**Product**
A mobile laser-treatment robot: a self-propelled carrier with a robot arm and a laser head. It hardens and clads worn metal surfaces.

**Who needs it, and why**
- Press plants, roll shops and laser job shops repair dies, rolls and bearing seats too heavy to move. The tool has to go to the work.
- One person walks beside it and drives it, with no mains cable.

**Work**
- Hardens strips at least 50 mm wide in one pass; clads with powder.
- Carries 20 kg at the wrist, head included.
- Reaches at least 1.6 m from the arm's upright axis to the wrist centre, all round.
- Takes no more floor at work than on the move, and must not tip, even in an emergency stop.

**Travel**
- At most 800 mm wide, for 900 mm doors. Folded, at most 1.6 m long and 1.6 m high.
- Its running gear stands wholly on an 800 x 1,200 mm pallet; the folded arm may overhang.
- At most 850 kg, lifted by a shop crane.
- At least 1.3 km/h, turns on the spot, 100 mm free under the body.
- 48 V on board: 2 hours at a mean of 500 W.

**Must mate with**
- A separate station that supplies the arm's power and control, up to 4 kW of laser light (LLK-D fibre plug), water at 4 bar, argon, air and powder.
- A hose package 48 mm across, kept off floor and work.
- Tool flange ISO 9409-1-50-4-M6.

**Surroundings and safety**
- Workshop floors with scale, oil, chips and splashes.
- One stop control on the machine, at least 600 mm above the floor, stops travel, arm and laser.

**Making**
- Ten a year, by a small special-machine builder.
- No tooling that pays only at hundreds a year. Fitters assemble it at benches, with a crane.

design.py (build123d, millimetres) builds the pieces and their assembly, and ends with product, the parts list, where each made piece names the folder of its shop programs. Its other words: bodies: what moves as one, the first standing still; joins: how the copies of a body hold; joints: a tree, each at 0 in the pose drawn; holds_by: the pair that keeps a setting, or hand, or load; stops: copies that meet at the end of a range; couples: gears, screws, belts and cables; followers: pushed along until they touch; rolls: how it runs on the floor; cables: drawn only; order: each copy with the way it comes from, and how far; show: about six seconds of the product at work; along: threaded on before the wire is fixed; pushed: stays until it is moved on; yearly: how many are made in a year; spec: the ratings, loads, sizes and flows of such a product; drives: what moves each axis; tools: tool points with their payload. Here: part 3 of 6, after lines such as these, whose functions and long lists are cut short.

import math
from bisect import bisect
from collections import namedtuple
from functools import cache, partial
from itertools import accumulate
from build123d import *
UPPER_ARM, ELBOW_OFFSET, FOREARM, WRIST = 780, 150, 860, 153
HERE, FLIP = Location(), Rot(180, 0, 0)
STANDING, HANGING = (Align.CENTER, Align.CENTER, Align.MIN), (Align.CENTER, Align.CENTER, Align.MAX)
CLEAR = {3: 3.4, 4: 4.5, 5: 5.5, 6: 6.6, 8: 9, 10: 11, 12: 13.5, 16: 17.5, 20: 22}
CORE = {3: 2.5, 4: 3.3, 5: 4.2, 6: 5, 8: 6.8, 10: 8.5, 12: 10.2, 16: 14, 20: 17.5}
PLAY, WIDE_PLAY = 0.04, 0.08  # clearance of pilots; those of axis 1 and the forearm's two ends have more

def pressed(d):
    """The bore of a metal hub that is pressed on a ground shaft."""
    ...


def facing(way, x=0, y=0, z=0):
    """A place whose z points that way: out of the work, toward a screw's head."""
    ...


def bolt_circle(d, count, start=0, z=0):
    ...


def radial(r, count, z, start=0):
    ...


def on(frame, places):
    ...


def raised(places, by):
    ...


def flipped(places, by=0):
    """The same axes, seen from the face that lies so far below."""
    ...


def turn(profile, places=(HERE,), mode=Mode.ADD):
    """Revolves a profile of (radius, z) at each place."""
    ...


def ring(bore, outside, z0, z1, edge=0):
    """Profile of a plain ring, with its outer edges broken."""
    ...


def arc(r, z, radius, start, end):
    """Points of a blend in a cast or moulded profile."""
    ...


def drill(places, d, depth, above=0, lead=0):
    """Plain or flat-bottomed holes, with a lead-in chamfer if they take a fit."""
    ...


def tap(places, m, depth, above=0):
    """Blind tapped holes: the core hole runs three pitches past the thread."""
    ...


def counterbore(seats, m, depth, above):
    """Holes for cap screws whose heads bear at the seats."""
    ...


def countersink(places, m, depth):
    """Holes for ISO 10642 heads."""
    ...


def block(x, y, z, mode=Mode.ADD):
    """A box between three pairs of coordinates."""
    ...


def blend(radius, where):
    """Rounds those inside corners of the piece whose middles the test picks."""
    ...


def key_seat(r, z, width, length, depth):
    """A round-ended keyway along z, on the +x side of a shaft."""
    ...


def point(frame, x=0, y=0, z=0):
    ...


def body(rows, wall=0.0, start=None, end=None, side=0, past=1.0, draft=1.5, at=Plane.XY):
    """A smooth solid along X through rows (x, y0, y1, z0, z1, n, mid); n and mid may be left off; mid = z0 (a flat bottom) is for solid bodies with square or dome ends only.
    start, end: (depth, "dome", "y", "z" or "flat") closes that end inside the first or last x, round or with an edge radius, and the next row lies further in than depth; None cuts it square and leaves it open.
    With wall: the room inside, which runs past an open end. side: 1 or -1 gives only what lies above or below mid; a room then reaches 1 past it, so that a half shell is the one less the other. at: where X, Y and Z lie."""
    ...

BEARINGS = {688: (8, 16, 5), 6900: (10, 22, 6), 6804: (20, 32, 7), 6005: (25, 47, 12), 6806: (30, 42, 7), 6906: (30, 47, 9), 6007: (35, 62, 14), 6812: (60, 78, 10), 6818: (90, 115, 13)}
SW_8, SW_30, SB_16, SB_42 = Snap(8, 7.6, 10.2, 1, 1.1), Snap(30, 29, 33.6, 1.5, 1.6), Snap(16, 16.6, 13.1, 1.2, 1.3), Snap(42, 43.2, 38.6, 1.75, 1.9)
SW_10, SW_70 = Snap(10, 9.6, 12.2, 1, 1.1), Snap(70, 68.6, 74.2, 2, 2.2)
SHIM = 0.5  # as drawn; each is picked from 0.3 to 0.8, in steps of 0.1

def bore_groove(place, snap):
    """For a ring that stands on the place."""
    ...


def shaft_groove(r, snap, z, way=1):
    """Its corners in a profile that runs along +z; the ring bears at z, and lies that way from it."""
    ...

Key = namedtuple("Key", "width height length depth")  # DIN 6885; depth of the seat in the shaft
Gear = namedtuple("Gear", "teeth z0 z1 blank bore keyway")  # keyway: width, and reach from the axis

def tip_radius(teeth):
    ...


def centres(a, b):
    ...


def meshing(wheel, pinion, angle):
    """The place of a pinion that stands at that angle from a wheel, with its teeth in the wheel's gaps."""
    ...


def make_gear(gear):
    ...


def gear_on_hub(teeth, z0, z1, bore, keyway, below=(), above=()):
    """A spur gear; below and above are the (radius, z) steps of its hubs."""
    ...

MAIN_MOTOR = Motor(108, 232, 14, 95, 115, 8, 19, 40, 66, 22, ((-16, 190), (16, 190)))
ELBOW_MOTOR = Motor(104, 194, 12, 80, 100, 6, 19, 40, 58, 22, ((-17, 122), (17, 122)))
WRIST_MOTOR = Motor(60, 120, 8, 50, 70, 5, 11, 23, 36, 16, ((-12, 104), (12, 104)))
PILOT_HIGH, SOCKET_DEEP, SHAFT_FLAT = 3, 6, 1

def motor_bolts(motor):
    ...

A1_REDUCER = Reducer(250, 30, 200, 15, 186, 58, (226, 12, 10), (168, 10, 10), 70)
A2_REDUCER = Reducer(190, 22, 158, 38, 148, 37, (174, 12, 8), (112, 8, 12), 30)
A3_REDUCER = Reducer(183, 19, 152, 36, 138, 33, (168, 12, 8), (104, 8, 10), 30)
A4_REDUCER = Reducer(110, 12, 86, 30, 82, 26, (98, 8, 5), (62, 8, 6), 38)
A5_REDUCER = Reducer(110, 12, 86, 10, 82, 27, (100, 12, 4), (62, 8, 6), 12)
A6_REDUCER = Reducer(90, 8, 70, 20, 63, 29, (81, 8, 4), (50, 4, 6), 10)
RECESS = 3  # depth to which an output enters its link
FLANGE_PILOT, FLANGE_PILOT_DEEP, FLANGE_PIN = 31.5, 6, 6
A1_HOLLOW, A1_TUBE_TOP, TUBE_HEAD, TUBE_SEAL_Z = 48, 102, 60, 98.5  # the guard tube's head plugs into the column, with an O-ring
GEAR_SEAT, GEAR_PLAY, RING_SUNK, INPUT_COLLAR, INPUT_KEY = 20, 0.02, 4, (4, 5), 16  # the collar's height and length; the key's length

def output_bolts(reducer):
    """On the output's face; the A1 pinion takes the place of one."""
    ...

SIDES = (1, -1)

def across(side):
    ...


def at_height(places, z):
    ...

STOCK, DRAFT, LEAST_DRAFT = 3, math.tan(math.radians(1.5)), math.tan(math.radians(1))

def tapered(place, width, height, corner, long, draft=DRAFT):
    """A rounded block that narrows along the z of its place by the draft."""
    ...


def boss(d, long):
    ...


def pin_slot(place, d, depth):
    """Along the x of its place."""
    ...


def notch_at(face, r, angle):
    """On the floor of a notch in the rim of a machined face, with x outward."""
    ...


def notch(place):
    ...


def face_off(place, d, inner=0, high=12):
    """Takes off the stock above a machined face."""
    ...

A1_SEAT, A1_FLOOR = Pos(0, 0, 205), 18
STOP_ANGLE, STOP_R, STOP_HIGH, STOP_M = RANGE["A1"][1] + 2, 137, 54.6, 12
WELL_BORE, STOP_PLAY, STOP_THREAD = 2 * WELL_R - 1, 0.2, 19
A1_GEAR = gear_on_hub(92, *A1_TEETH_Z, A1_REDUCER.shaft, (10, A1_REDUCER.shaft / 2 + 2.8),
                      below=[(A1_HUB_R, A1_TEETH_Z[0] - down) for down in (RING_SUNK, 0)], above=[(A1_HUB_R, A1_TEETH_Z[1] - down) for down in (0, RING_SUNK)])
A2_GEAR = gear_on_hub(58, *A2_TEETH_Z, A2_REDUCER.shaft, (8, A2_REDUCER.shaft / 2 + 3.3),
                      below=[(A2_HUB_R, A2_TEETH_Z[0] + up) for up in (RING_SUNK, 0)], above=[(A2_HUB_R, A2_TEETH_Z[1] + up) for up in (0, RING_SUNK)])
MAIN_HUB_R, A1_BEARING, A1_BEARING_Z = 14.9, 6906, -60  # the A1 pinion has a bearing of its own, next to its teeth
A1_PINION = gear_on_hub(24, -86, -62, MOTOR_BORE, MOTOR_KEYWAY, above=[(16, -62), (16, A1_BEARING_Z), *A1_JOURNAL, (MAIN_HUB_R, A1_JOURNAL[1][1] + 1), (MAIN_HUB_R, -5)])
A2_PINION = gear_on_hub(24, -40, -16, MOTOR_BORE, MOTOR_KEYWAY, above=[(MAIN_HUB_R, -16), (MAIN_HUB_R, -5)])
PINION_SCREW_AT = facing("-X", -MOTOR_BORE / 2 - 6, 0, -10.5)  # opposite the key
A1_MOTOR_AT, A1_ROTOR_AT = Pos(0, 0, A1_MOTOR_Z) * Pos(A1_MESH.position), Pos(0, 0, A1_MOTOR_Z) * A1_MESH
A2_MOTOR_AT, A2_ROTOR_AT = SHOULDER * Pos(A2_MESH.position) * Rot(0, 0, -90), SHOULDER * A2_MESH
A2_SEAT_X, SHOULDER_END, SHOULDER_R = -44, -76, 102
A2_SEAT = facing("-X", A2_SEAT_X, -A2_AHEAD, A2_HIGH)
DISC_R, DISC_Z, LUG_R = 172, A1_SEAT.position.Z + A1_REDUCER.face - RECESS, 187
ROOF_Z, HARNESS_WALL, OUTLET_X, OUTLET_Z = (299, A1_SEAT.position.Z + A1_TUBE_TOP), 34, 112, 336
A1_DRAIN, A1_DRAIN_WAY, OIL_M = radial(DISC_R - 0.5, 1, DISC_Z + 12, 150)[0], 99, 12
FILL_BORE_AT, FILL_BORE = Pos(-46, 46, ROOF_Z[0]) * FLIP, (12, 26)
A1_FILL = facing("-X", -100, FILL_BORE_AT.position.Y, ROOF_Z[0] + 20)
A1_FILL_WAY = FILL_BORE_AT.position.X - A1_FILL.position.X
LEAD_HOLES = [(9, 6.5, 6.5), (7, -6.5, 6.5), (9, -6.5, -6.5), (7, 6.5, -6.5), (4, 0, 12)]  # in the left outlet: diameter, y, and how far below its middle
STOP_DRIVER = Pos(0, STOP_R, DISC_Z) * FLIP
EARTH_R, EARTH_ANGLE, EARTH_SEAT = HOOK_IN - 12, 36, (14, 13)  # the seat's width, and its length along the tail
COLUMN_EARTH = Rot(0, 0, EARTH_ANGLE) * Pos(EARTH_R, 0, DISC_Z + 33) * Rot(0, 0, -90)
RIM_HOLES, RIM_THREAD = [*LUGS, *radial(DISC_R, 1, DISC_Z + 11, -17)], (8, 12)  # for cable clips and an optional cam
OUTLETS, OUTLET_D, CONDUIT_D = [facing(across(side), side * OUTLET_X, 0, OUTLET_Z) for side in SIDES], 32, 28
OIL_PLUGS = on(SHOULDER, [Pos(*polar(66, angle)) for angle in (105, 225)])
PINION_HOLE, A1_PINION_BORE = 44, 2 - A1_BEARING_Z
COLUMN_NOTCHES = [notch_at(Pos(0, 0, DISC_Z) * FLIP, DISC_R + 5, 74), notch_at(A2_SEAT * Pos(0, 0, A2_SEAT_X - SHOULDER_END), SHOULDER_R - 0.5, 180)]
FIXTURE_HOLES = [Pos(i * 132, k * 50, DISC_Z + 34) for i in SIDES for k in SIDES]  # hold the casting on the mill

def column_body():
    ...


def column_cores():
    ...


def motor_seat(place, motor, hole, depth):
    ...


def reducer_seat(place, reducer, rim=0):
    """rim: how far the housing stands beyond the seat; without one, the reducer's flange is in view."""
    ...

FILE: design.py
def make_column():
    with BuildPart() as part:
        add(column_body())
        add(column_cores(), mode=Mode.SUBTRACT)
        face_off(Pos(0, 0, DISC_Z) * FLIP, 400)
        drill([Pos(0, 0, DISC_Z) * FLIP], A1_REDUCER.output + WIDE_PLAY, RECESS, lead=0.5)
        tap(flipped(on(A1_SEAT, output_bolts(A1_REDUCER))), 10, 19)
        face_off(A1_MOTOR_AT, 150)
        motor_seat(A1_MOTOR_AT, MAIN_MOTOR, BEARINGS[A1_BEARING][1], A1_PINION_BORE)
        drill([A1_MOTOR_AT * Pos(0, 0, -PILOT_HIGH - 1)], BEARINGS[A1_BEARING][1], 1, lead=0.5)
        drill([Pos(0, 0, ROOF_Z[0]) * FLIP], TUBE_HEAD, ROOF_Z[1] - ROOF_Z[0], lead=1)
        tap([STOP_DRIVER], STOP_M, STOP_THREAD)
        face_off(A2_SEAT * Pos(0, 0, A2_SEAT_X - SHOULDER_END), 2 * SHOULDER_R + 6)
        reducer_seat(A2_SEAT, A2_REDUCER, A2_SEAT_X - SHOULDER_END)
        face_off(A2_MOTOR_AT, 158, high=STOCK + 1)
        motor_seat(A2_MOTOR_AT, MAIN_MOTOR, PINION_HOLE, 43)
        drill(OUTLETS, OUTLET_D, 60)
        drill(FIXTURE_HOLES, CLEAR[6], 34)
        drill(OIL_PLUGS, CORE[OIL_M], 56)
        drill([A1_DRAIN], CORE[OIL_M], A1_DRAIN_WAY)
        drill([FILL_BORE_AT], *FILL_BORE)
        drill([A1_FILL], CORE[OIL_M], A1_FILL_WAY)
        drill([*OIL_PLUGS, A1_DRAIN, A1_FILL], OIL_M, 16, above=1)
        tap(RIM_HOLES, *RIM_THREAD, above=1)
        with BuildSketch(Plane(COLUMN_EARTH * Pos(EARTH_SEAT[1] / 2, 0))):
            SlotCenterToCenter(EARTH_SEAT[1], EARTH_SEAT[0])
        extrude(amount=7, mode=Mode.SUBTRACT)
        tap([COLUMN_EARTH], 4, 6)
        for place in COLUMN_NOTCHES:
            notch(place)
    return part.part


# ---------------------------------------------------------------- Upper arm
A3_SEAT_X, ELBOW_R = -76, 95
A3_SEAT = facing("-X", A3_SEAT_X)
A2_OUTPUT, A3_OUTPUT = facing("-X", A2_SEAT_X), facing("-X", A3_SEAT_X, UPPER_ARM)
LINK_PARTING = -120
Hub = namedtuple("Hub", "place reducer r seat outer")  # seat of the screws and outer face, in the reducer's z
HUBS = (Hub(A2_OUTPUT, A2_REDUCER, SHOULDER_R, 55, 90), Hub(A3_OUTPUT, A3_REDUCER, ELBOW_R, 48, 84))
LINK_NOTCHES = [notch_at(hub.place * Pos(0, 0, hub.reducer.face - RECESS) * FLIP, hub.r - 1, 90) for hub in HUBS]
HUB_MOUTH, HUB_COVER_D, HUB_COVER_SCREWS = 138, 164, bolt_circle(150, 6)
HUB_EYE = 50  # opened last, where the screws of the mill's fixture stood
LINK_ROWS = [(20, -95, 95, -130, -84, 5), (90, -92, 92, -138, -84, 5), (170, -80, 80, -158, -86, 4.5), (300, -64, 64, -168, -96, 4), (480, -54, 54, -168, -106, 4),
             (620, -60, 60, -166, -107, 4), (700, -74, 74, -160, -108, 5), (760, -81, 81, -155, -110, 5)]
LINK_ROOM = [(74, -50, 50, -123, -103, 4), (112, -76, 76, -134, -94, 4), (170, -72, 72, -150, -94, 4), (300, -56, 56, -160, -104, 3.6), (480, -46, 46, -160, -114, 3.6),
             (620, -52, 52, -158, -115, 3.6), (680, -58, 58, -153, -118, 4), (718, -40, 40, -149, -128, 4)]
LINK_LUG_AT, LINK_LUG = (LINK_PARTING, -96, -24), (36, 56)
LINK_PORTS, PORT_FACE = [facing("-X", x, y, 0) for x, y in ((-160.5, 215), (-165, 610))], 42


@cache
def link_body():
    with BuildPart() as part:
        add(body([(*row, LINK_PARTING) for row in LINK_ROWS], at=Plane.YZ))
        for hub in HUBS:
            inner, parting, outer = hub.reducer.face - RECESS - STOCK, hub.place.position.X - LINK_PARTING, hub.outer + STOCK
            turn([(0, inner), (hub.r - DRAFT * (parting - inner), inner), (hub.r, parting), *arc(hub.r - 7, outer - 6, 6, 2, 90), (0, outer)], [hub.place])
        for side, long in (("+X", 18), ("-X", 10)):  # lug for a buffer, which is an option
            tapered(facing(side, *LINK_LUG_AT), *LINK_LUG, 8, long)
    return part.part


@cache
def link_core():
    with BuildPart() as part:
        add(body([(*row, (row[3] + row[4]) / 2) for row in LINK_ROOM], at=Plane.YZ))
        for hub in HUBS:
            floor, lip, mouth = hub.seat + 2.5, hub.outer - 9, HUB_MOUTH / 2 - 2.5
            turn([(0, floor), (hub.r - 13, floor), (hub.r - 9, floor + 4), (hub.r - 8, lip - 3), (hub.r - 11, lip), (mouth, lip), (mouth - 1, hub.outer + 45), (0, hub.outer + 45)], [hub.place])
    return part.part


def make_upper_arm():
    with BuildPart() as part:
        add(link_body())
        add(link_core(), mode=Mode.SUBTRACT)
        for hub in HUBS:
            inner, outer, m = hub.place * Pos(0, 0, hub.reducer.face - RECESS) * FLIP, hub.place * Pos(0, 0, hub.outer), hub.reducer.output_bolts[2]
            face_off(inner, 2 * hub.r + 4)
            drill([inner], hub.reducer.output, RECESS, lead=0.5)
            face_off(outer, 2 * hub.r - 4)
            drill([outer], HUB_MOUTH, hub.outer - hub.seat, lead=0.5)
            drill(on(hub.place, raised(output_bolts(hub.reducer), hub.seat - hub.reducer.face)), CLEAR[m], hub.seat - hub.reducer.face)
            drill(on(outer, HUB_COVER_SCREWS), 5, 11)
            drill([outer], HUB_EYE, hub.outer)
        drill(raised(LINK_PORTS, 6), PORT_FACE, 6)
        drill(LINK_PORTS, OUTLET_D, 20)
        for place in LINK_NOTCHES:
            notch(place)
    return part.part


def grommet(holes):
    r = OUTLET_D / 2 + 0.2
    with BuildPart() as part:
        turn([(0, -6), (r - 1, -6), (r, -5), (r, 0), (20, 0), (20, 2), (18, 4), (0, 4)])
        for d, y, below in holes:
            drill([Pos(y, -below, 4)], d, 10)
    return part.part


def make_grommet():
    return grommet([(CONDUIT_D, 0, 0)])


def make_lead_grommet():
    return grommet(LEAD_HOLES)

HUB_COVER_T = 4
HUB_COVER = [(0, 2), (HUB_MOUTH / 2 - 5, 2), (HUB_MOUTH / 2 - 5, -3), (HUB_MOUTH / 2 - 0.7, -3), (HUB_MOUTH / 2 - 0.2, -2.5), (HUB_MOUTH / 2 - 0.2, 0), (HUB_COVER_D / 2, 0),
             (HUB_COVER_D / 2, HUB_COVER_T - 1), (HUB_COVER_D / 2 - 1, HUB_COVER_T), (HUB_MOUTH / 2, HUB_COVER_T), (HUB_MOUTH / 2 - 12, HUB_COVER_T + 3), (0, HUB_COVER_T + 3)]


def make_hub_cover():
    with BuildPart() as part:
        turn(HUB_COVER)
        drill(raised(HUB_COVER_SCREWS, HUB_COVER_T), CLEAR[5], HUB_COVER_T)
    return part.part


# ---------------------------------------------------------------- Arm housing and the wrist's drive
MOTOR_PLATE = (200, 94, 12)
GEARS = facing("+Y", 0, MOTOR_PLATE[2], ELBOW_OFFSET)  # z = 0 is the wrist motors' flange
# The A4 reducer lies deep in the housing's nose, and a ball bearing in the nose's mouth carries the forearm with it. Its outer ring floats.
# They stand 85 apart: of the 770 N m that A3's peak torque puts on the pair, the reducer's own bearing takes about 200
HOUSING_FRONT, NOSE_R, A4_RIM, A4_PILOT = -430, 62.5, 100, 18
FOREARM_BEARING, FOREARM_FLOAT = 6818, 1
FOREARM_BEARING_Z = A4_RIM - 2 - BEARINGS[FOREARM_BEARING][2]
NOSE_SEAT_DEEP = A4_RIM - FOREARM_BEARING_Z + FOREARM_FLOAT
A4_SEAT = facing("-Y", 0, HOUSING_FRONT + A4_RIM, ELBOW_OFFSET)
A3_MOTOR_AT = facing("+X") * Rot(0, 0, 90)
A4_TUBE, A5_TUBE, A6_SHAFT_D = (30, 4), (20, 4), 8  # outside and wall
TUBE_FLAT, A4_ENGAGED, A4_REACH = 1.5, 20, 14
TUBE_KEY, GEAR_BEARING, WRIST_TEETH = Key(6, 4, 12, 2.5), 6806, (51, 33)
# The A5 gear runs in the motor plate's bearing and slides onto its tube's key, so that the wrist draws out to the front.
# Each ring of both gears' bearings lies between a shoulder and a snap ring
A5_BEARING_Z, A4_BEARING_Z, BULKHEAD_FACE, PLATE_BOSS_END = -42, -91, -79, -46
A5_BEARING_END, A4_BEARING_END = (z + BEARINGS[GEAR_BEARING][2] for z in (A5_BEARING_Z, A4_BEARING_Z))
GEAR_BORE_RINGS, GEAR_SHAFT_RINGS = [Pos(0, 0, A4_BEARING_END), Pos(0, 0, A5_BEARING_Z) * FLIP], [Pos(0, 0, A4_BEARING_Z - SW_30.thick), Pos(0, 0, A5_BEARING_END)]
A5_GEAR = gear_on_hub(WRIST_TEETH[0], -58, -48, A5_TUBE[0], (TUBE_KEY.width, A5_TUBE[0] / 2 + 1.8),
                      above=[(16.5, -48), (16.5, A5_BEARING_Z), (15, A5_BEARING_Z), *shaft_groove(15, SW_30, A5_BEARING_END), (15, A5_BEARING_END + 3), (14.6, A5_BEARING_END + 3.5)])
A4_GEAR = gear_on_hub(WRIST_TEETH[0], -72, -62, pressed(A4_TUBE[0]), (TUBE_KEY.width, A4_TUBE[0] / 2 + 1.8), below=[(16.5, A4_BEARING_END), (16.5, -82), (18.5, -82), (18.5, -78), (21, -78), (21, -72)])
SET_SCREW_Z, PINION_HUB = -17, 22


def wrist_pinion(gear):
    r, tip, z0, z1 = WRIST_MOTOR.shaft / 2, tip_radius(WRIST_TEETH[1]), gear.z0 - 1, gear.z1 + 1
    return Gear(WRIST_TEETH[1], z0, z1, ((0, z0), (tip, z0), (tip, z1), (PINION_HUB / 2, z1), (PINION_HUB / 2, -5), (r + 0.5, -5), (r, -5.5), (r, -WRIST_MOTOR.reach - 2), (0, -WRIST_MOTOR.reach - 2)), 2 * r, None)


A4_PINION, A5_PINION = wrist_pinion(A4_GEAR), wrist_pinion(A5_GEAR)
A4_MESH, A5_MESH = meshing(A4_GEAR, A4_PINION, 0), meshing(A5_GEAR, A5_PINION, 180)
WRIST_MOTORS = [Pos(A4_MESH.position), Pos(A5_MESH.position), HERE]
SET_SCREW_AT, SECOND_SCREW_AT = facing("+X", WRIST_MOTOR.shaft / 2 - SHAFT_FLAT + 6, 0, SET_SCREW_Z), facing("+Y", 0, WRIST_MOTOR.shaft / 2 + 6, SET_SCREW_Z)
A6_LINE = Rot(0, 0, -90)
GREASE_M = 8  # each closed gear case is filled with semi-fluid grease through one plug, and drained through another
HOUSING_PLUGS = on(GEARS, [facing("-Y", 0, -53, -31), facing("-X", -100.5, 0, -45)])
# The room behind the A3 reducer is filled from below, in the travel pose, until the grease shows at the upper plug
ELBOW_PLUGS, ELBOW_PLUG_WAY = [facing("+X") * radial(ELBOW_R - 0.5, 1, -30, angle)[0] for angle in (30, -80)], 23
PLATE_SCREWS = [Pos(i * 31.5, k * 39, -7) for i in SIDES for k in SIDES]
PLATE_PIN, PLATE_PINS = 6, [Pos(s * 52, s * 38, -MOTOR_PLATE[2]) for s in SIDES]
PLATE_SLOT = PLATE_PINS[1] * Pos(0, 0, MOTOR_PLATE[2]) * Rot(0, 0, math.degrees(math.atan2(PLATE_PINS[0].position.Y, PLATE_PINS[0].position.X)))
PLATE_CORNER, PLATE_BOSS, PINION_ROOM, GEAR_BEARING_RELIEF = 34, 52, 30, 37
HOUSING_NOTCHES = [notch_at(A3_SEAT, ELBOW_R - 1.5, 180), notch_at(A4_SEAT * Pos(0, 0, A4_RIM), NOSE_R + 1.5, 22.5)]
HOUSING_ROWS = [(HOUSING_FRONT - STOCK, -NOSE_R - 0.5, NOSE_R + 0.5, -NOSE_R, NOSE_R, 2), (-350, -64, 64, -63.5, 63.5, 2), (-325, -64, 64, -66, 66, 2.1), (-300, -64, 64, -75, 75, 2.9),
                (-280, -64, 63, -79, 79, 3.1), (-200, -60, 59, -90, 90, 3.5),
                (-90, -52, 52, -100, 100, 3.8), (STOCK, -48, 48, -101, 101, 3.8)]
HOUSING_ROOM = [(HOUSING_FRONT + A4_RIM + A4_PILOT, -52, 52, -58, 58, 2.2), (-298, -55.5, 55, -66, 66, 2.7), (-280, -56, 55, -71, 71, 2.9), (-200, -52, 51, -82, 82, 3.3), (-82, -43, 43, -92, 92, 3.5)]
FOREARM_LINE = Plane((0, 0, ELBOW_OFFSET), (0, 1, 0), (1, 0, 0))
WEB_ROWS = [(10, -70, 78, -75, 6, 5, 0), (60, -48, 88, -75, 6, 5, 0), (104, -2, 122, -74, 6, 4, 0), (112, 6, 130, -72, 6, 4, 0)]  # along z, across -y
TOP_PADS, PAD_GAP = [(-116, ELBOW_OFFSET + 66), (-252, ELBOW_OFFSET + 68)], 5
TOP_PAD_HOLES = [Pos(s * 20, y, z) for y, z in TOP_PADS for s in SIDES]
HOLDER_AT, HOLDER_SEAT, HOLDER_HIGH = facing("-Z", 0, -300, ELBOW_OFFSET - 62.5), 18, 26.5  # takes the pull of the elbow's conduit
SIDE_PADS = [facing("+X", x, y, ELBOW_OFFSET - z) for x, y, z in ((83, -280, 22), (91, -228, 22), (73, -280, 46), (82, -228, 46))]


@cache
def housing_body():
    with BuildPart() as part:
        add(body([(*row, 0) for row in HOUSING_ROWS], at=FOREARM_LINE))
        turn([(0, A3_SEAT_X - STOCK), (ELBOW_R - 1.5, A3_SEAT_X - STOCK), (ELBOW_R + 0.8, 0), (ELBOW_R - 1, STOCK), (0, STOCK)], [facing("+X")])
        add(body([(*row[:4], STOCK - 0.5, *row[5:]) for row in WEB_ROWS], at=Plane((0, 0, 0), (0, 0, 1), (1, 0, 0))))
        for side in SIDES:
            for y, z in TOP_PADS:
                tapered(facing(across(side), 0, y, z - 9), 24, 18, 4, 31)
            tapered(facing(across(side), 0, *point(HOUSING_PLUGS[0], z=-6)[1:]), 20, 14, 4, 10)
        turn(boss(20, 18), raised(SIDE_PADS, -18))
        turn(boss(26, 30), [facing("-X", 0, -36, -90)])  # boss for a buffer, which is an option
    return part.part


@cache
def housing_cores():
    rear, bulkhead, a4, a3 = 30 - MOTOR_PLATE[2], BULKHEAD_FACE, A4_REDUCER, A3_REDUCER
    with BuildPart() as forearm:
        add(body([(*row, 0) for row in HOUSING_ROOM], at=FOREARM_LINE))
        turn(ring(0, 2 * tip_radius(A4_GEAR.teeth) + 6.5, bulkhead, rear, 3), [GEARS])
        turn(ring(0, 2 * tip_radius(A4_PINION.teeth) + 6.5, bulkhead + 1, rear - 1, 3), on(GEARS, WRIST_MOTORS[:2]))
        turn(ring(0, 32, bulkhead - 25, bulkhead + 5), [GEARS])
        with BuildSketch(Plane.YZ.offset(-8)):  # hollows the web
            SlotArc(Edge.make_line((-72, 87), (-110, 128)), 30)
        extrude(amount=-48, taper=3)
        turn([(0, -38), (a4.body / 2 - 2.5, -38), (a4.body / 2 - 2.5, STOCK), (a4.flange / 2 - 2, STOCK), (a4.flange / 2 - 2, A4_RIM + 33), (0, A4_RIM + 33)], [A4_SEAT])
    with BuildPart() as elbow:
        turn([(0, 55), (a3.body / 2 - 4, 55), (a3.body / 2 - 2.5, STOCK), (a3.body / 2 - 2.5, -54), (36, -58), (34, -64), (0, -64)], [A3_SEAT])
    return forearm.part, elbow.part


def make_arm_housing():
    rear = GEARS * Pos(0, 0, -MOTOR_PLATE[2])
    with BuildPart() as part:
        add(housing_body())
        add(housing_cores(), mode=Mode.SUBTRACT)
        with Locations(rear):
            Box(220, 100, 6, align=STANDING, mode=Mode.SUBTRACT)
        drill([GEARS * Pos(0, 0, BULKHEAD_FACE)], BEARINGS[GEAR_BEARING][1], BULKHEAD_FACE - A4_BEARING_Z, above=3)
        drill([GEARS * Pos(0, 0, A4_BEARING_Z)], GEAR_BEARING_RELIEF, 8)
        bore_groove(GEARS * GEAR_BORE_RINGS[0], SB_42)
        tap(on(GEARS, raised(PLATE_SCREWS, 7 - MOTOR_PLATE[2])), 6, 13)
        drill(on(GEARS, PLATE_PINS), PLATE_PIN, 10)
        face_off(A4_SEAT * Pos(0, 0, A4_RIM), 130)
        reducer_seat(A4_SEAT, A4_REDUCER, A4_RIM)
        drill([A4_SEAT * Pos(0, 0, A4_RIM)], BEARINGS[FOREARM_BEARING][1], NOSE_SEAT_DEEP, lead=0.8)
        face_off(A3_SEAT, 2 * ELBOW_R)
        reducer_seat(A3_SEAT, A3_REDUCER)
        face_off(A3_MOTOR_AT, 150, high=STOCK + 1)
        motor_seat(A3_MOTOR_AT, ELBOW_MOTOR, 36, 14)
        for y, z in TOP_PADS:
            block((-9, 9), (y - 14, y + 14), (z - PAD_GAP, z + 1), Mode.SUBTRACT)
        tap(TOP_PAD_HOLES, 6, 8)
        drill(raised([HOLDER_AT], 3), HOLDER_SEAT, 3)
        drill([HOLDER_AT], 6, 9)
        drill(HOUSING_PLUGS, GREASE_M, 12, above=2)
        drill(ELBOW_PLUGS, GREASE_M, ELBOW_PLUG_WAY, above=2)
        tap(SIDE_PADS, 6, 7)
        for place in HOUSING_NOTCHES:
            notch(place)
    return part.part


def make_conduit_holder():
    with BuildPart() as part:
        turn([(0, -7), (3, -7), (3, 0), (7, 0), (7, HOLDER_HIGH - CONDUIT_D / 2 - 1), (0, HOLDER_HIGH - CONDUIT_D / 2 - 1)])
        turn(ring(CONDUIT_D, CONDUIT_D + 10, -9, 9, 1), [facing("+X", 0, 0, HOLDER_HIGH)])
    return part.part


def make_motor_plate():
    with BuildPart() as part:
        with BuildSketch():
            RectangleRounded(*MOTOR_PLATE[:2], PLATE_CORNER)
        extrude(amount=-MOTOR_PLATE[2])
        turn(ring(0, PLATE_BOSS, PLATE_BOSS_END, -1))
        drill(WRIST_MOTORS, WRIST_MOTOR.pilot, PILOT_HIGH + 1, lead=0.5)
        drill(WRIST_MOTORS[:2], PINION_ROOM, MOTOR_PLATE[2])
        drill([HERE], GEAR_BEARING_RELIEF, -PLATE_BOSS_END)
        drill(flipped([Pos(0, 0, PLATE_BOSS_END)]), BEARINGS[GEAR_BEARING][1], A5_BEARING_END - PLATE_BOSS_END, lead=0.5)
        bore_groove(GEAR_BORE_RINGS[1], SB_42)
        drill([at * bolt for at in WRIST_MOTORS for bolt in motor_bolts(WRIST_MOTOR)], WRIST_MOTOR.m, MOTOR_PLATE[2])
        counterbore(PLATE_SCREWS, 6, MOTOR_PLATE[2], 7)
        drill(raised(PLATE_PINS[:1], MOTOR_PLATE[2]), PLATE_PIN, MOTOR_PLATE[2])
        pin_slot(PLATE_SLOT, PLATE_PIN, MOTOR_PLATE[2])
    return part.part


def pinion_with_set_screws(gear, places, m):
    with BuildPart() as part:
        add(make_gear(gear))
        drill(places, m, 8, above=2)
    return part.part


def make_a4_pinion():
    return pinion_with_set_screws(A4_PINION, [SET_SCREW_AT, SECOND_SCREW_AT], 5)


def make_a5_pinion():
    return pinion_with_set_screws(A5_PINION, [SET_SCREW_AT, SECOND_SCREW_AT], 5)


def make_a1_pinion():
    return pinion_with_set_screws(A1_PINION, [PINION_SCREW_AT], 6)


def make_a2_pinion():
    return pinion_with_set_screws(A2_PINION, [PINION_SCREW_AT], 6)


def make_a1_gear():
    return make_gear(A1_GEAR)


def make_a2_gear():
    return make_gear(A2_GEAR)


def make_a4_gear():
    return make_gear(A4_GEAR)


def make_a5_gear():
    return make_gear(A5_GEAR)


# The A6 shaft is located at the wrist only. Its rear end slides in the coupling, on a greased key, as the aluminium arm grows and shrinks
COUPLING_Z, COUPLING_NOSE = (-40, -24, -5), (17, -29)  # the nose reaches into the A5 gear's hub: its diameter and its end
A6_KEY, A6_KEY_Z = Key(2, 2, 12, 1.2), -33.5
A6_KEYWAY = (A6_KEY.width, A6_SHAFT_D / 2 + 1)
COUPLING = [(A6_SHAFT_D / 2, COUPLING_Z[0] + 0.5), *ring(A6_SHAFT_D + 1, COUPLING_NOSE[0], COUPLING_Z[0], COUPLING_NOSE[1], 0.5)[:3], (COUPLING_NOSE[0] / 2, COUPLING_NOSE[1]),
            *ring(0, PINION_HUB, COUPLING_NOSE[1], COUPLING_Z[2], 0.5)[1:-1],
            (WRIST_MOTOR.shaft / 2 + 0.5, COUPLING_Z[2]), (WRIST_MOTOR.shaft / 2, COUPLING_Z[2] - 0.5), (WRIST_MOTOR.shaft / 2, COUPLING_Z[1]), (A6_SHAFT_D / 2, COUPLING_Z[1])]


def make_coupling():
    with BuildPart() as part:
        turn(COUPLING)
        block((0, A6_KEYWAY[1]), (-A6_KEYWAY[0] / 2, A6_KEYWAY[0] / 2), COUPLING_Z[::2], Mode.SUBTRACT)
        drill([SET_SCREW_AT], 5, 9, above=2)
    return part.part


# The three concentric shafts, along the z of GEARS
CENTRE_Z = -FOREARM - MOTOR_PLATE[2]
NOSE_BEARING, NOSE_BEARING_Z = 688, 22  # in the face of the A5 pinion, from the wrist's centre
NOSE_BEARING_END = NOSE_BEARING_Z + BEARINGS[NOSE_BEARING][2]
A5_MITRE, A5_WHEEL = (14, 21, (28, 23.5), 46, A5_TUBE[0], TUBE_FLAT, (BEARINGS[NOSE_BEARING][1], NOSE_BEARING_END, NOSE_BEARING_Z)), (14, 21, (24, 20), 24, A5_REDUCER.shaft, SHAFT_FLAT)
A6_MITRE, A6_WHEEL = (8, 12, (12, 10.4), NOSE_BEARING_Z - SHIM, A6_SHAFT_D, SHAFT_FLAT), (8, 12, (16, 13.5), 24, A6_REDUCER.shaft, SHAFT_FLAT)
V_RING = (A5_TUBE[0] + 8, 6)  # outside and fitted width; it sits on the A5 tube, and its lip runs on the end of the A4 tube
A4_TUBE_Z = (HOUSING_FRONT + A4_RIM + A4_REDUCER.back + A4_REACH - A4_ENGAGED - MOTOR_PLATE[2], A5_GEAR.z0 - V_RING[1])
A5_TUBE_Z = (CENTRE_Z + NOSE_BEARING_END + 1, A5_BEARING_Z)
A6_SHAFT_Z = (CENTRE_Z + A6_MITRE[0] + 1, -26)
A4_KEY_Z, A5_KEY_Z = A4_TUBE_Z[1] - 8, A5_GEAR.z1 - 3
# Two greased bushes part the A6 shaft into thirds, which lifts its whirling speed to 8000 rpm. Each sits in the A5 tube on two O-rings, which take up the scatter of the drawn bore,
# and the shaft runs in it between two snap rings
STEADY_Z, STEADY_LONG, STEADY_PLAY, STEADY_CORD = (-581, -311), 12, 0.5, 1.5
A5_BORE, STEADY_GROOVES, STEADY_GROOVE = A5_TUBE[0] - 2 * A5_TUBE[1], (3, 9), 2
STEADY_R, STEADY_FLOOR = A5_BORE / 2 - 0.2, A5_BORE / 2 - 0.8 * STEADY_CORD
STEADY = [(A6_SHAFT_D / 2, 0.3), (A6_SHAFT_D / 2 + 0.3, 0), (STEADY_R - 0.5, 0), (STEADY_R, 0.5),
          *[(r, z + s * STEADY_GROOVE / 2) for z in STEADY_GROOVES for r, s in ((STEADY_R, -1), (STEADY_FLOOR, -1), (STEADY_FLOOR, 1), (STEADY_R, 1))],
          (STEADY_R, STEADY_LONG - 0.5), (STEADY_R - 0.5, STEADY_LONG), (A6_SHAFT_D / 2 + 0.3, STEADY_LONG), (A6_SHAFT_D / 2, STEADY_LONG - 0.3)]
A6_RING_Z = [CENTRE_Z + NOSE_BEARING_END, *[z + s for z in STEADY_Z for s in (-STEADY_PLAY - SW_8.thick, STEADY_LONG + STEADY_PLAY)]]
TUBE_LEAD = 1  # in the A5 tube's rear mouth, for the O-rings
FLAT_LONG = {"A4": A4_ENGAGED, "A5": A5_MITRE[3] - A5_MITRE[6][1] - 1, "A6": 13}


def flat(d, depth, z0, z1):
    block((d / 2 - depth, d), (-d, d), (z0, z1), Mode.SUBTRACT)


def ground_skin(z0, *lands):
    """The outside of a shaft from z0 on, with a lead-in at both ends and at each step. Each land: its diameter and its end."""
    skin = [(lands[0][0] / 2 - 0.5, z0), (lands[0][0] / 2, z0 + 1)]
    for (d, z), (following, _) in zip(lands, lands[1:]):
        skin += [(d / 2, z - (following > d)), (following / 2, z + (following < d))]
    d, z = lands[-1]
    return [*skin, (d / 2, z - 1), (d / 2 - 0.5, z)]


# The tubes are relieved between their seats, so that a bearing is pressed over its own seat only; their plug-in ends are a sliding fit
RELIEF, A5_REAR_SEAT = 0.2, CENTRE_Z + 196
A4_SKIN = ground_skin(A4_TUBE_Z[0], (A4_TUBE[0] - PLAY, A4_TUBE_Z[0] + A4_ENGAGED + 2), (A4_TUBE[0] - RELIEF, A4_BEARING_Z - 6), (A4_TUBE[0], A4_TUBE_Z[1]))
A4_SKIN[-2:-2] = shaft_groove(A4_TUBE[0] / 2, SW_30, A4_BEARING_Z, -1)
A5_SKIN = ground_skin(A5_TUBE_Z[0], (A5_TUBE[0], CENTRE_Z + A5_MITRE[3] + 8), (A5_TUBE[0] - RELIEF, A5_REAR_SEAT - 8), (A5_TUBE[0], A5_REAR_SEAT + 1), (A5_TUBE[0] - RELIEF, A4_TUBE_Z[1] - 2),
                      (A5_TUBE[0] - PLAY, A5_TUBE_Z[1]))
A6_SKIN = ground_skin(A6_SHAFT_Z[0], (A6_SHAFT_D, A6_RING_Z[0] + 4), (A6_SHAFT_D - PLAY, A6_SHAFT_Z[1]))
A6_SKIN[2:2] = shaft_groove(A6_SHAFT_D / 2, SW_8, A6_RING_Z[0])
A6_SKIN[-2:-2] = [corner for z in A6_RING_Z[1:] for corner in shaft_groove((A6_SHAFT_D - PLAY) / 2, SW_8, z)]


def shaft(skin, bore):
    turn([(bore / 2, skin[0][1]), *skin, (bore / 2, skin[-1][1])])


def make_a4_tube():
    with BuildPart() as part:
        shaft(A4_SKIN, A4_TUBE[0] - 2 * A4_TUBE[1])
        flat(A4_TUBE[0], TUBE_FLAT, A4_TUBE_Z[0], A4_TUBE_Z[0] + FLAT_LONG["A4"])
        key_seat(A4_TUBE[0] / 2, A4_KEY_Z, TUBE_KEY.width, TUBE_KEY.length, TUBE_KEY.depth)
    return part.part


def make_a5_tube():
    with BuildPart() as part:
        shaft(A5_SKIN, A5_BORE)
        drill([Pos(0, 0, A5_TUBE_Z[1])], A5_BORE, 2 * TUBE_LEAD, lead=TUBE_LEAD)
        flat(A5_TUBE[0], TUBE_FLAT, A5_TUBE_Z[0], A5_TUBE_Z[0] + FLAT_LONG["A5"])
        key_seat(A5_TUBE[0] / 2, A5_KEY_Z, TUBE_KEY.width, TUBE_KEY.length, TUBE_KEY.depth)
    return part.part


def make_a6_shaft():
    with BuildPart() as part:
        shaft(A6_SKIN, 0)
        flat(A6_SHAFT_D, SHAFT_FLAT, A6_SHAFT_Z[0], A6_SHAFT_Z[0] + FLAT_LONG["A6"])
        key_seat(A6_SHAFT_D / 2, A6_KEY_Z, A6_KEY.width, A6_KEY.length, A6_KEY.depth)
    return part.part


def make_v_ring():
    bore, r, width = A5_TUBE[0] / 2 - 0.2, V_RING[0] / 2, V_RING[1]
    with BuildPart() as part:
        turn([(bore, 1.3), (bore + 1.5, 1.3), (r - 0.8, -0.2), (r, 0.6), (bore + 2, 2.6), (r, 3.2), (r, width), (bore, width)])
    return part.part


def make_steady_bush():
    with BuildPart() as part:
        turn(STEADY)
    return part.part


# ---------------------------------------------------------------- Forearm: z runs back from the wrist's centre
BACKWARD, FORWARD, DOWNWARD = facing("+Y"), facing("-Y"), facing("-Z")
A4_FROM_WRIST = FOREARM + HOUSING_FRONT + A4_RIM
A4_OUTPUT = facing("-Y", 0, A4_FROM_WRIST)
ADAPTER_D, ADAPTER_TOP, ADAPTER_SEAT, ADAPTER_BORE = 104, A4_RIM + 23, 37, 76
FOREARM_R, FOREARM_REAR = 60, A4_FROM_WRIST - A4_RIM - 1.5
BULGE_R, BULGE_Y, SPIGOT_D, SPIGOT_END = 57, 170, 98, 191
JOURNAL_R, JOURNAL_END, ADAPTER_REAR = BEARINGS[FOREARM_BEARING][0] / 2, FOREARM_BEARING_Z + BEARINGS[FOREARM_BEARING][2], A4_REDUCER.face - RECESS
ADAPTER = [(13, A4_REDUCER.face), (A4_REDUCER.output / 2, A4_REDUCER.face), (A4_REDUCER.output / 2, ADAPTER_REAR + 0.5), (A4_REDUCER.output / 2 + 0.5, ADAPTER_REAR),
           (JOURNAL_R - 1, ADAPTER_REAR), (JOURNAL_R - 0.5, ADAPTER_REAR + 0.5), (JOURNAL_R - 0.5, FOREARM_BEARING_Z - 3), (JOURNAL_R, FOREARM_BEARING_Z - 1), (JOURNAL_R, JOURNAL_END),
           (JOURNAL_R + 3, JOURNAL_END), (JOURNAL_R + 3, A4_RIM + 1), ((ADAPTER_D - WIDE_PLAY) / 2, A4_RIM + 1), ((ADAPTER_D - WIDE_PLAY) / 2, ADAPTER_TOP - 1), (ADAPTER_D / 2 - 1, ADAPTER_TOP),
           (ADAPTER_BORE / 2, ADAPTER_TOP), (ADAPTER_BORE / 2, ADAPTER_SEAT), (13, ADAPTER_SEAT)]
FOREARM_SHOULDER = A4_FROM_WRIST - ADAPTER_TOP
FOREARM_TUBE = [(SPIGOT_D / 2, BULGE_Y + 0.5), (SPIGOT_D / 2 + 0.5, BULGE_Y), (BULGE_R - 0.5, BULGE_Y), (BULGE_R, BULGE_Y + 0.5), (BULGE_R, SPIGOT_END + 2), (BULGE_R - 2, 205), (44, 238), (42, 252), (42, 266), (FOREARM_R - 1, 390),
                (FOREARM_R, FOREARM_SHOULDER - 2), (FOREARM_R, FOREARM_REAR - 0.5), (FOREARM_R - 0.5, FOREARM_REAR), (ADAPTER_D / 2 + 0.5, FOREARM_REAR), (ADAPTER_D / 2, FOREARM_REAR - 0.5),
                (ADAPTER_D / 2, FOREARM_SHOULDER), (ADAPTER_D / 2 - 3, FOREARM_SHOULDER), (35, 285), (35, 240), (SPIGOT_D / 2 - 2, SPIGOT_END + 10), (SPIGOT_D / 2, SPIGOT_END + 1)]
SUNK = 0.4  # countersunk heads lie this far under a round skin
REAR_SCREWS, FRONT_SCREWS = radial(FOREARM_R - SUNK, 8, FOREARM_SHOULDER + 10), radial(BULGE_R - SUNK, 8, (BULGE_Y + SPIGOT_END) / 2)
FOREARM_NOTCH = notch_at(Pos(0, 0, FOREARM_REAR), FOREARM_R, -22.5)
ADAPTER_THREADS = on(A4_OUTPUT.inverse() * BACKWARD, raised(REAR_SCREWS, ADAPTER_D / 2 - FOREARM_R + SUNK))


def make_forearm_adapter():
    with BuildPart() as part:
        turn(ADAPTER)
        drill(flipped(output_bolts(A4_REDUCER)), CLEAR[6], ADAPTER_SEAT - A4_REDUCER.face)
        drill(ADAPTER_THREADS, 6, (ADAPTER_D - ADAPTER_BORE) / 2 + 1)
    return part.part


def make_forearm():
    with BuildPart() as part:
        turn(FOREARM_TUBE)
        countersink(REAR_SCREWS + FRONT_SCREWS, 6, 9)
        notch(FOREARM_NOTCH)
    return part.part


# ---------------------------------------------------------------- Wrist housing: A5 runs along z
BARREL_R, BARREL_Z, BARREL_FLARE = 50, (-48, 36), (55, 10, 20)  # it widens to the reducer's flange, between two heights
A5_SEAT = Pos(0, 0, BARREL_Z[1])
BARREL_PLUGS, BARREL_NOTCH = radial(BARREL_R, 2, -8), notch_at(DOWNWARD * Pos(0, 0, -BARREL_Z[0]), BARREL_R, 0)
SUPPORT_BEARING, SUPPORT_Z, CARTRIDGE_Z = 6812, 49.5, 60
PINION_SLEEVE, CROSS_SLEEVE, CROSS_BEARING, PINION_BEARING = 46, 36, 6900, 6804
SLEEVE_SEAT, SLEEVE_FLANGE = 40, 5
WRIST_NECK = [(20, -38, 38, -35, 35, 2.2, 0), (70, -40, 40, -34, 34, 2.1, 0), (106, -41, 41, -35, 35, 2, 0), (134, -49, 49, -47, 47, 2, 0), (160, -55, 55, -56, 56, 2, 0)]
PINION_SCREWS, CROSS_SCREWS = bolt_circle(58, 4, 22.5, SPIGOT_END), bolt_circle(46, 4, 45, CARTRIDGE_Z)


@cache
def wrist_body():
    low, top = BARREL_Z[0] - STOCK, BARREL_Z[1] + STOCK
    with BuildPart() as part:
        turn([(0, -CARTRIDGE_Z - STOCK - 1), (35, -CARTRIDGE_Z - STOCK), (35, low - 1), (BARREL_R, low), (BARREL_R + 0.5, top), (0, top + 1.5)])
        add(body(WRIST_NECK, at=Plane.YZ))
        turn([(0, 146), (48, 147), (BULGE_R, 160), (BULGE_R, BULGE_Y + STOCK), (SPIGOT_D / 2 + STOCK, BULGE_Y + STOCK + 1), (SPIGOT_D / 2 + STOCK, SPIGOT_END + STOCK), (0, SPIGOT_END + STOCK + 1.5)], [BACKWARD])
        blend(10, lambda at: 30 < at.Y < BARREL_R + 5)
        turn([(0, BARREL_FLARE[1]), (BARREL_R, BARREL_FLARE[1]), BARREL_FLARE[::2], (BARREL_FLARE[0], top - 0.2), (0, top + 1.4)])
    return part.part


@cache
def wrist_core():
    seat, fit = A5_SEAT.position.Z, SPIGOT_END - SLEEVE_SEAT
    with BuildPart() as part:
        turn([(0, -CARTRIDGE_Z - 25), (CROSS_SLEEVE / 2 - 2.5, -CARTRIDGE_Z - 25), (CROSS_SLEEVE / 2 - 2.5, -30), (34, -28), (38, -22), (38, 16), (A5_REDUCER.body / 2 - 2.5, 22),
              (A5_REDUCER.body / 2 - 2.5, seat + 40), (0, seat + 40)])
        turn([(0, 10), (26, 10), (26, 110), (32, fit - 14), (PINION_SLEEVE / 2 - 2.5, fit), (PINION_SLEEVE / 2 - 2.5, SPIGOT_END + 30), (0, SPIGOT_END + 30)], [BACKWARD])
    return part.part


def make_wrist_housing():
    journal = BEARINGS[SUPPORT_BEARING][0]
    with BuildPart() as part:
        add(wrist_body())
        add(wrist_core(), mode=Mode.SUBTRACT)
        face_off(A5_SEAT, A5_REDUCER.flange + 6)
        reducer_seat(A5_SEAT, A5_REDUCER)
        drill(BARREL_PLUGS, GREASE_M, 14, above=1)
        notch(BARREL_NOTCH)
        face_off(DOWNWARD * Pos(0, 0, CARTRIDGE_Z), 80)
        face_off(DOWNWARD * Pos(0, 0, SUPPORT_Z), 2 * BARREL_R + 6, journal)
        face_off(DOWNWARD * Pos(0, 0, -BARREL_Z[0]), 2 * BARREL_R + 6, journal + 5)
        drill([DOWNWARD * Pos(0, 0, CARTRIDGE_Z)], CROSS_SLEEVE, CARTRIDGE_Z - 22, lead=0.5)
        tap(on(DOWNWARD, CROSS_SCREWS), 4, 9)
        face_off(BACKWARD * Pos(0, 0, SPIGOT_END), 120)
        face_off(BACKWARD * Pos(0, 0, BULGE_Y), 2 * BULGE_R + 6, SPIGOT_D - WIDE_PLAY, SPIGOT_END - BULGE_Y)
        drill([BACKWARD * Pos(0, 0, SPIGOT_END)], PINION_SLEEVE, SLEEVE_SEAT + 6, lead=0.5)
        tap(on(BACKWARD, PINION_SCREWS), 4, 9)
        tap(on(BACKWARD, raised(FRONT_SCREWS, SPIGOT_D / 2 - BULGE_R + SUNK)), 6, 10)
    return part.part


def cartridge(d, flange, z0, z1, bearing, relief=0):
    """A flanged sleeve with a bearing seat in each end; its flange seats on a shim that lies at z1."""
    _, outside, width = BEARINGS[bearing]
    r, seat, top, room = d / 2 - PLAY / 2, outside / 2, z1 + SLEEVE_FLANGE, outside / 2 - 1.5
    skin = [(r - 1.5, z0), (r - 1, z0 + 0.5), (r - 1, relief - 2), (r, relief)] if relief else [(r - 0.5, z0), (r, z0 + 0.5)]
    return [(seat, z0 + 0.5), (seat + 0.5, z0), *skin, (r, z1 + SHIM), (flange / 2, z1 + SHIM), (flange / 2, top), (seat + 0.5, top), (seat, top - 0.5), (seat, top - width), (room, top - width), (room, z0 + width), (seat, z0 + width)]


# Each of the six mitre gears has a shim of its own, which sets its mounting distance within 0.05: under the flange of its cartridge, or behind its hub.
# The A6 pinion's is picked after that of the cartridge which carries it
PINION_FLANGE, CROSS_FLANGE = 68, 56
PINION_CARTRIDGE = cartridge(PINION_SLEEVE, PINION_FLANGE, A5_MITRE[3], SPIGOT_END, PINION_BEARING, SPIGOT_END - SLEEVE_SEAT)
CROSS_CARTRIDGE = cartridge(CROSS_SLEEVE, CROSS_FLANGE, A6_WHEEL[3], CARTRIDGE_Z, CROSS_BEARING)
PINION_BEARINGS = [Pos(0, 0, z) for z in (A5_MITRE[3], SPIGOT_END + SLEEVE_FLANGE - BEARINGS[PINION_BEARING][2])]
CROSS_BEARINGS = [Pos(0, 0, z) for z in (A6_WHEEL[3], CARTRIDGE_Z + SLEEVE_FLANGE - BEARINGS[CROSS_BEARING][2])]
CROSS_KEY = Key(3, 3, 8, 1.8)
# The cross gears go on last, over their cartridges' screws: each slides onto its key by hand, lies between a collar and a snap ring, and is set with retaining compound
CROSS_GEAR = gear_on_hub(52, 70, 80, A6_REDUCER.shaft, (CROSS_KEY.width, A6_REDUCER.shaft / 2 + 1.4))
CROSS_KEY_Z = (CROSS_GEAR.z0 + CROSS_GEAR.z1) / 2 + 0.5
CROSS_R, CROSS_SEAT_R, CROSS_END = A6_REDUCER.shaft / 2, (CROSS_GEAR.bore - GEAR_PLAY) / 2, CROSS_GEAR.z1 + 3
CROSS_SHAFT = [(0, A6_WHEEL[0] + 1), (4.5, A6_WHEEL[0] + 1), (CROSS_R, A6_WHEEL[0] + 1.5), (CROSS_R, CARTRIDGE_Z + SLEEVE_FLANGE), (6.7, CARTRIDGE_Z + SLEEVE_FLANGE), (6.7, CROSS_GEAR.z0), (CROSS_SEAT_R, CROSS_GEAR.z0),
               *shaft_groove(CROSS_SEAT_R, SW_10, CROSS_GEAR.z1), (CROSS_SEAT_R, CROSS_END - 0.5), (4.5, CROSS_END), (0, CROSS_END)]
CROSS_MESH = meshing(CROSS_GEAR, CROSS_GEAR, 90)
SECOND_CROSS = DOWNWARD * Pos(CROSS_MESH.position)
CROSS_APART = centres(CROSS_GEAR, CROSS_GEAR)


def make_pinion_cartridge():
    with BuildPart() as part:
        turn(PINION_CARTRIDGE)
        drill(raised(PINION_SCREWS, SLEEVE_FLANGE), CLEAR[4], SLEEVE_FLANGE)
    return part.part


def make_cross_cartridge():
    with BuildPart() as part:
        turn(CROSS_CARTRIDGE)
        drill(raised(CROSS_SCREWS, SLEEVE_FLANGE), CLEAR[4], SLEEVE_FLANGE)
    return part.part


def flange_shim(sleeve, flange, screws):
    with BuildPart() as part:
        turn(ring(sleeve + 0.5, flange, 0, SHIM))
        drill(at_height(screws, SHIM), CLEAR[4], SHIM)
    return part.part

def make_pinion_shim():
    return flange_shim(PINION_SLEEVE, PINION_FLANGE, PINION_SCREWS)


def make_cross_shim():
    return flange_shim(CROSS_SLEEVE, CROSS_FLANGE, CROSS_SCREWS)


def make_cross_shaft():
    with BuildPart() as part:
        turn(CROSS_SHAFT)
        flat(A6_REDUCER.shaft, SHAFT_FLAT, 0, A6_WHEEL[3])
        key_seat(A6_REDUCER.shaft / 2, CROSS_KEY_Z, CROSS_KEY.width, CROSS_KEY.length, CROSS_KEY.depth)
    return part.part


def make_cross_gear():
    return make_gear(CROSS_GEAR)


# ---------------------------------------------------------------- Swing frame: gear case and A6 barrel, closed by the yoke
A6_SEAT, SWING_R = facing("-Y", 0, A6_REDUCER.face - WRIST), 46
SWING_PLUGS, COVER_PLUG_Y = on(FORWARD, radial(SWING_R - 0.5, 2, 98)), (-30, CROSS_APART + 30)
SUPPORT_FLOAT = 1  # behind the support bearing's outer ring, which finds its own place along axis 5
CASE_R, CASE_Z, CASE_FLOOR, CASE_ROOM = 54, 86, 62, 87
CASE_COVER_T, CASE_COVER_EDGE = 9, 5
CASE_SCREWS = [Pos(x, y, CASE_Z) for x, y in ((44, CROSS_APART / 2), (-44, CROSS_APART / 2), (0, 5 - CASE_R), (0, CROSS_APART + CASE_R - 5))]
COVER_PLUGS = [Pos(0, y, CASE_Z + CASE_COVER_T) for y in COVER_PLUG_Y]
SWING_NOTCHES = [notch_at(Pos(0, 0, -SUPPORT_Z), CASE_R, 0), notch_at(A6_SEAT, SWING_R, 90)]
YOKE_FOOT, YOKE_UNDER, YOKE_TOP, YOKE_R, YOKE_STEP = 52, A5_SEAT.position.Z + A5_REDUCER.face - RECESS, 79, 47, -76
YOKE_SCREWS, YOKE_GRIP, CAP_GRIP = [Pos(s * 10, y, YOKE_FOOT) for s in SIDES for y in (-86, -101)], 10, 9
YOKE_ROWS = [(-114, 48, 64, -19, 19, 6, 0), (-98, 48, 71, -22, 22, 6, 0), (-78, 48, 77, -24, 24, 6, 0), (-58, 55, 78, -28, 28, 6, 0), (-16, 56, 77.5, -37, 37, 6, 0)]


def slot_between(y0, y1, width, z0, z1):
    """A round-ended block along y, whose top and bottom fall away from x = 0 by the draft."""
    fall = DRAFT * width
    with BuildSketch(Plane.XY.offset(z0)) as plan:
        with Locations((0, (y0 + y1) / 2)):
            SlotCenterToCenter(abs(y1 - y0), width, rotation=90)
    with BuildSketch(Plane.XZ) as roof:
        Polygon((0, z0), (width, z0 + fall), (width, z1 - fall), (0, z1), (-width, z1 - fall), (-width, z0 + fall), align=None)
    add(extrude(plan.sketch, z1 - z0, mode=Mode.PRIVATE) & extrude(roof.sketch, 400, both=True, mode=Mode.PRIVATE))


@cache
def swing_body():
    front = WRIST - A6_REDUCER.face + STOCK
    with BuildPart() as part:
        slot_between(0, -CROSS_APART, 2 * CASE_R, -CASE_Z - STOCK - 1, STOCK - SUPPORT_Z)
        turn([(0, 56), (10, 57), (24, 66), (38, 80), (44, 88), (SWING_R, 98), (SWING_R, front), (0, front + 1.2)], [FORWARD])
        slot_between(-CROSS_APART - 1, -102, 48, -56, -6)
        slot_between(-90, -98, 42, 10, YOKE_FOOT + STOCK)
    return part.part


@cache
def swing_core():
    a6, seat = A6_REDUCER, WRIST - A6_REDUCER.face
    with BuildPart() as part:
        turn(ring(0, CASE_ROOM, CASE_FLOOR + 1, CASE_Z + 25, 2), [DOWNWARD])
        turn(ring(0, CASE_ROOM, CASE_FLOOR + 1.2, CASE_Z + 24, 2), [SECOND_CROSS])
        turn(ring(0, 65, SUPPORT_Z - 25, CASE_Z), [DOWNWARD])
        turn([(0, -17), (10, -16), (CROSS_SLEEVE / 2 - 2.5, -8), (CROSS_SLEEVE / 2 - 2.5, CASE_Z), (0, CASE_Z)], [SECOND_CROSS])
        turn([(0, 68), (12, 70), (23, 80), (a6.body / 2 - 2.5, 90), (a6.body / 2 - 2.5, seat + 45), (0, seat + 45)], [FORWARD])
    return part.part


def make_swing_frame():
    _, outside, width = BEARINGS[SUPPORT_BEARING]
    with BuildPart() as part:
        add(swing_body())
        add(swing_core(), mode=Mode.SUBTRACT)
        face_off(Pos(0, 0, -SUPPORT_Z), 2 * CASE_R + 1, high=STOCK + 1)
        drill([Pos(0, 0, -SUPPORT_Z)], outside, width + SUPPORT_FLOAT, lead=0.5)
        drill([Pos(0, 0, -SUPPORT_Z)], 70, CASE_Z - SUPPORT_Z)
        face_off(DOWNWARD * Pos(0, 0, CASE_Z), 400)
        tap(on(DOWNWARD, CASE_SCREWS), 4, 9)
        face_off(SECOND_CROSS * Pos(0, 0, CARTRIDGE_Z), 58)
        drill([SECOND_CROSS * Pos(0, 0, CARTRIDGE_Z)], CROSS_SLEEVE, CARTRIDGE_Z - 8, lead=0.5)
        tap(on(SECOND_CROSS, CROSS_SCREWS), 4, 8)
        face_off(A6_SEAT, 2 * SWING_R + 0.6)
        reducer_seat(A6_SEAT, A6_REDUCER)
        drill(SWING_PLUGS, GREASE_M, 15, above=1)
        for place in SWING_NOTCHES:
            notch(place)
        face_off(Pos(0, -94, YOKE_FOOT), 54)
        tap(YOKE_SCREWS, 6, 12)
    return part.part


@cache
def yoke_body():
    with BuildPart() as part:
        turn([(0, YOKE_UNDER - STOCK), (YOKE_R, YOKE_UNDER - STOCK), *arc(YOKE_R - 8, YOKE_TOP - 6, 8, 0, 70), (0, YOKE_TOP + 1.5)])
        add(body(YOKE_ROWS, start=(7, "y"), at=Plane.YZ))
    return part.part


def make_wrist_yoke():
    with BuildPart() as part:
        add(yoke_body())
        face_off(Pos(0, 0, YOKE_TOP), 2 * YOKE_R)
        block((-60, 60), (-130, 60), (30, YOKE_FOOT), Mode.SUBTRACT)
        block((-60, 60), (YOKE_STEP, 60), (30, YOKE_UNDER), Mode.SUBTRACT)
        drill([Pos(0, 0, YOKE_UNDER) * FLIP], A5_REDUCER.output, RECESS, lead=0.5)
        counterbore(on(A5_SEAT, raised(output_bolts(A5_REDUCER), CAP_GRIP)), 6, CAP_GRIP, 20)
        counterbore(raised(YOKE_SCREWS, YOKE_GRIP), 6, YOKE_GRIP, 20)
    return part.part


def make_wrist_cover():
    with BuildPart() as part:
        with BuildSketch(Plane.XY.offset(CASE_Z)):
            with Locations((0, CROSS_APART / 2)):
                SlotCenterToCenter(CROSS_APART, 2 * CASE_R, rotation=90)
        extrude(amount=CASE_COVER_T)
        fillet(part.faces().sort_by(Axis.Z)[-1].edges(), CASE_COVER_EDGE)
        counterbore(raised(CASE_SCREWS, 4), 4, 4, CASE_COVER_T)
        drill(COVER_PLUGS, GREASE_M, CASE_COVER_T)
    return part.part


# ================================================================ Laser head: z of the turned pieces runs forward from the flange
HEAD_PLATE = (156, 142, 12)  # width, height over the axis, thickness
# Three cone points bear on the 45 degree flank of the stud's groove and draw the cup onto the stud's end; a dowel in a slot clocks it
STUD_D, STUD_END, STUD_GROOVE, STUD_SEAT = 80, 40, (70, 24, 35), 24
STUD_R, CONE_SCREW, CUP_PIN_OUT = (STUD_D - PLAY) / 2, (10, 30, 2.5), 7  # ISO 4027: thread, length and the flat of its point
CUP_R, CUP_SEAT, PIN_ROOM = 66, 56, FLANGE_PIN + 0.1
BLOCK_HALF, BLOCK_F, BLOCK_Z = 45, (78, 208), (-95, 105)
# The collimator sends a beam of 16 down to the fold mirror, forward to the scan mirror and down through the lens, to a focus 17 under the nozzle.
# With the nozzle on, the mirror swings 0.15 degrees each way, for a track of 2; with collar and nozzle off, 4.5 degrees, for a track of 63.
# A proximity switch tells the station which it is, and the station opens the beam's shutter only within that swing and while the barrel's thermal switch is closed.
# The pyrometer looks through the scan mirror
FIBRE_F, BEAM_F, BEAM_BORE, APERTURE = 125, 172, 30.5, 45
LENS, LENS_TOP = (50, 10), -58
OPTIC_THREAD, OPTIC_THREAD_DEEP, NOZZLE_THREAD, GLASS_THREAD = (32, 1.5), 13, (36, 1.5), (50, 1.5)
FLANGE_BOLTS, CUP_BOLTS = raised(output_bolts(A6_REDUCER), -A6_REDUCER.face), bolt_circle(60, 4, 45)
CONE_Z, CUP_PIN = sum(STUD_GROOVE[1:]) / 2, Pos(0, -30, STUD_END)
CUP_SCREWS = radial(STUD_R - (STUD_GROOVE[2] - CONE_Z - CONE_SCREW[2] / 2) + CONE_SCREW[1], 3, CONE_Z, 90)
CUP_SLOT = CUP_PIN * FLIP * Rot(0, 0, 90)
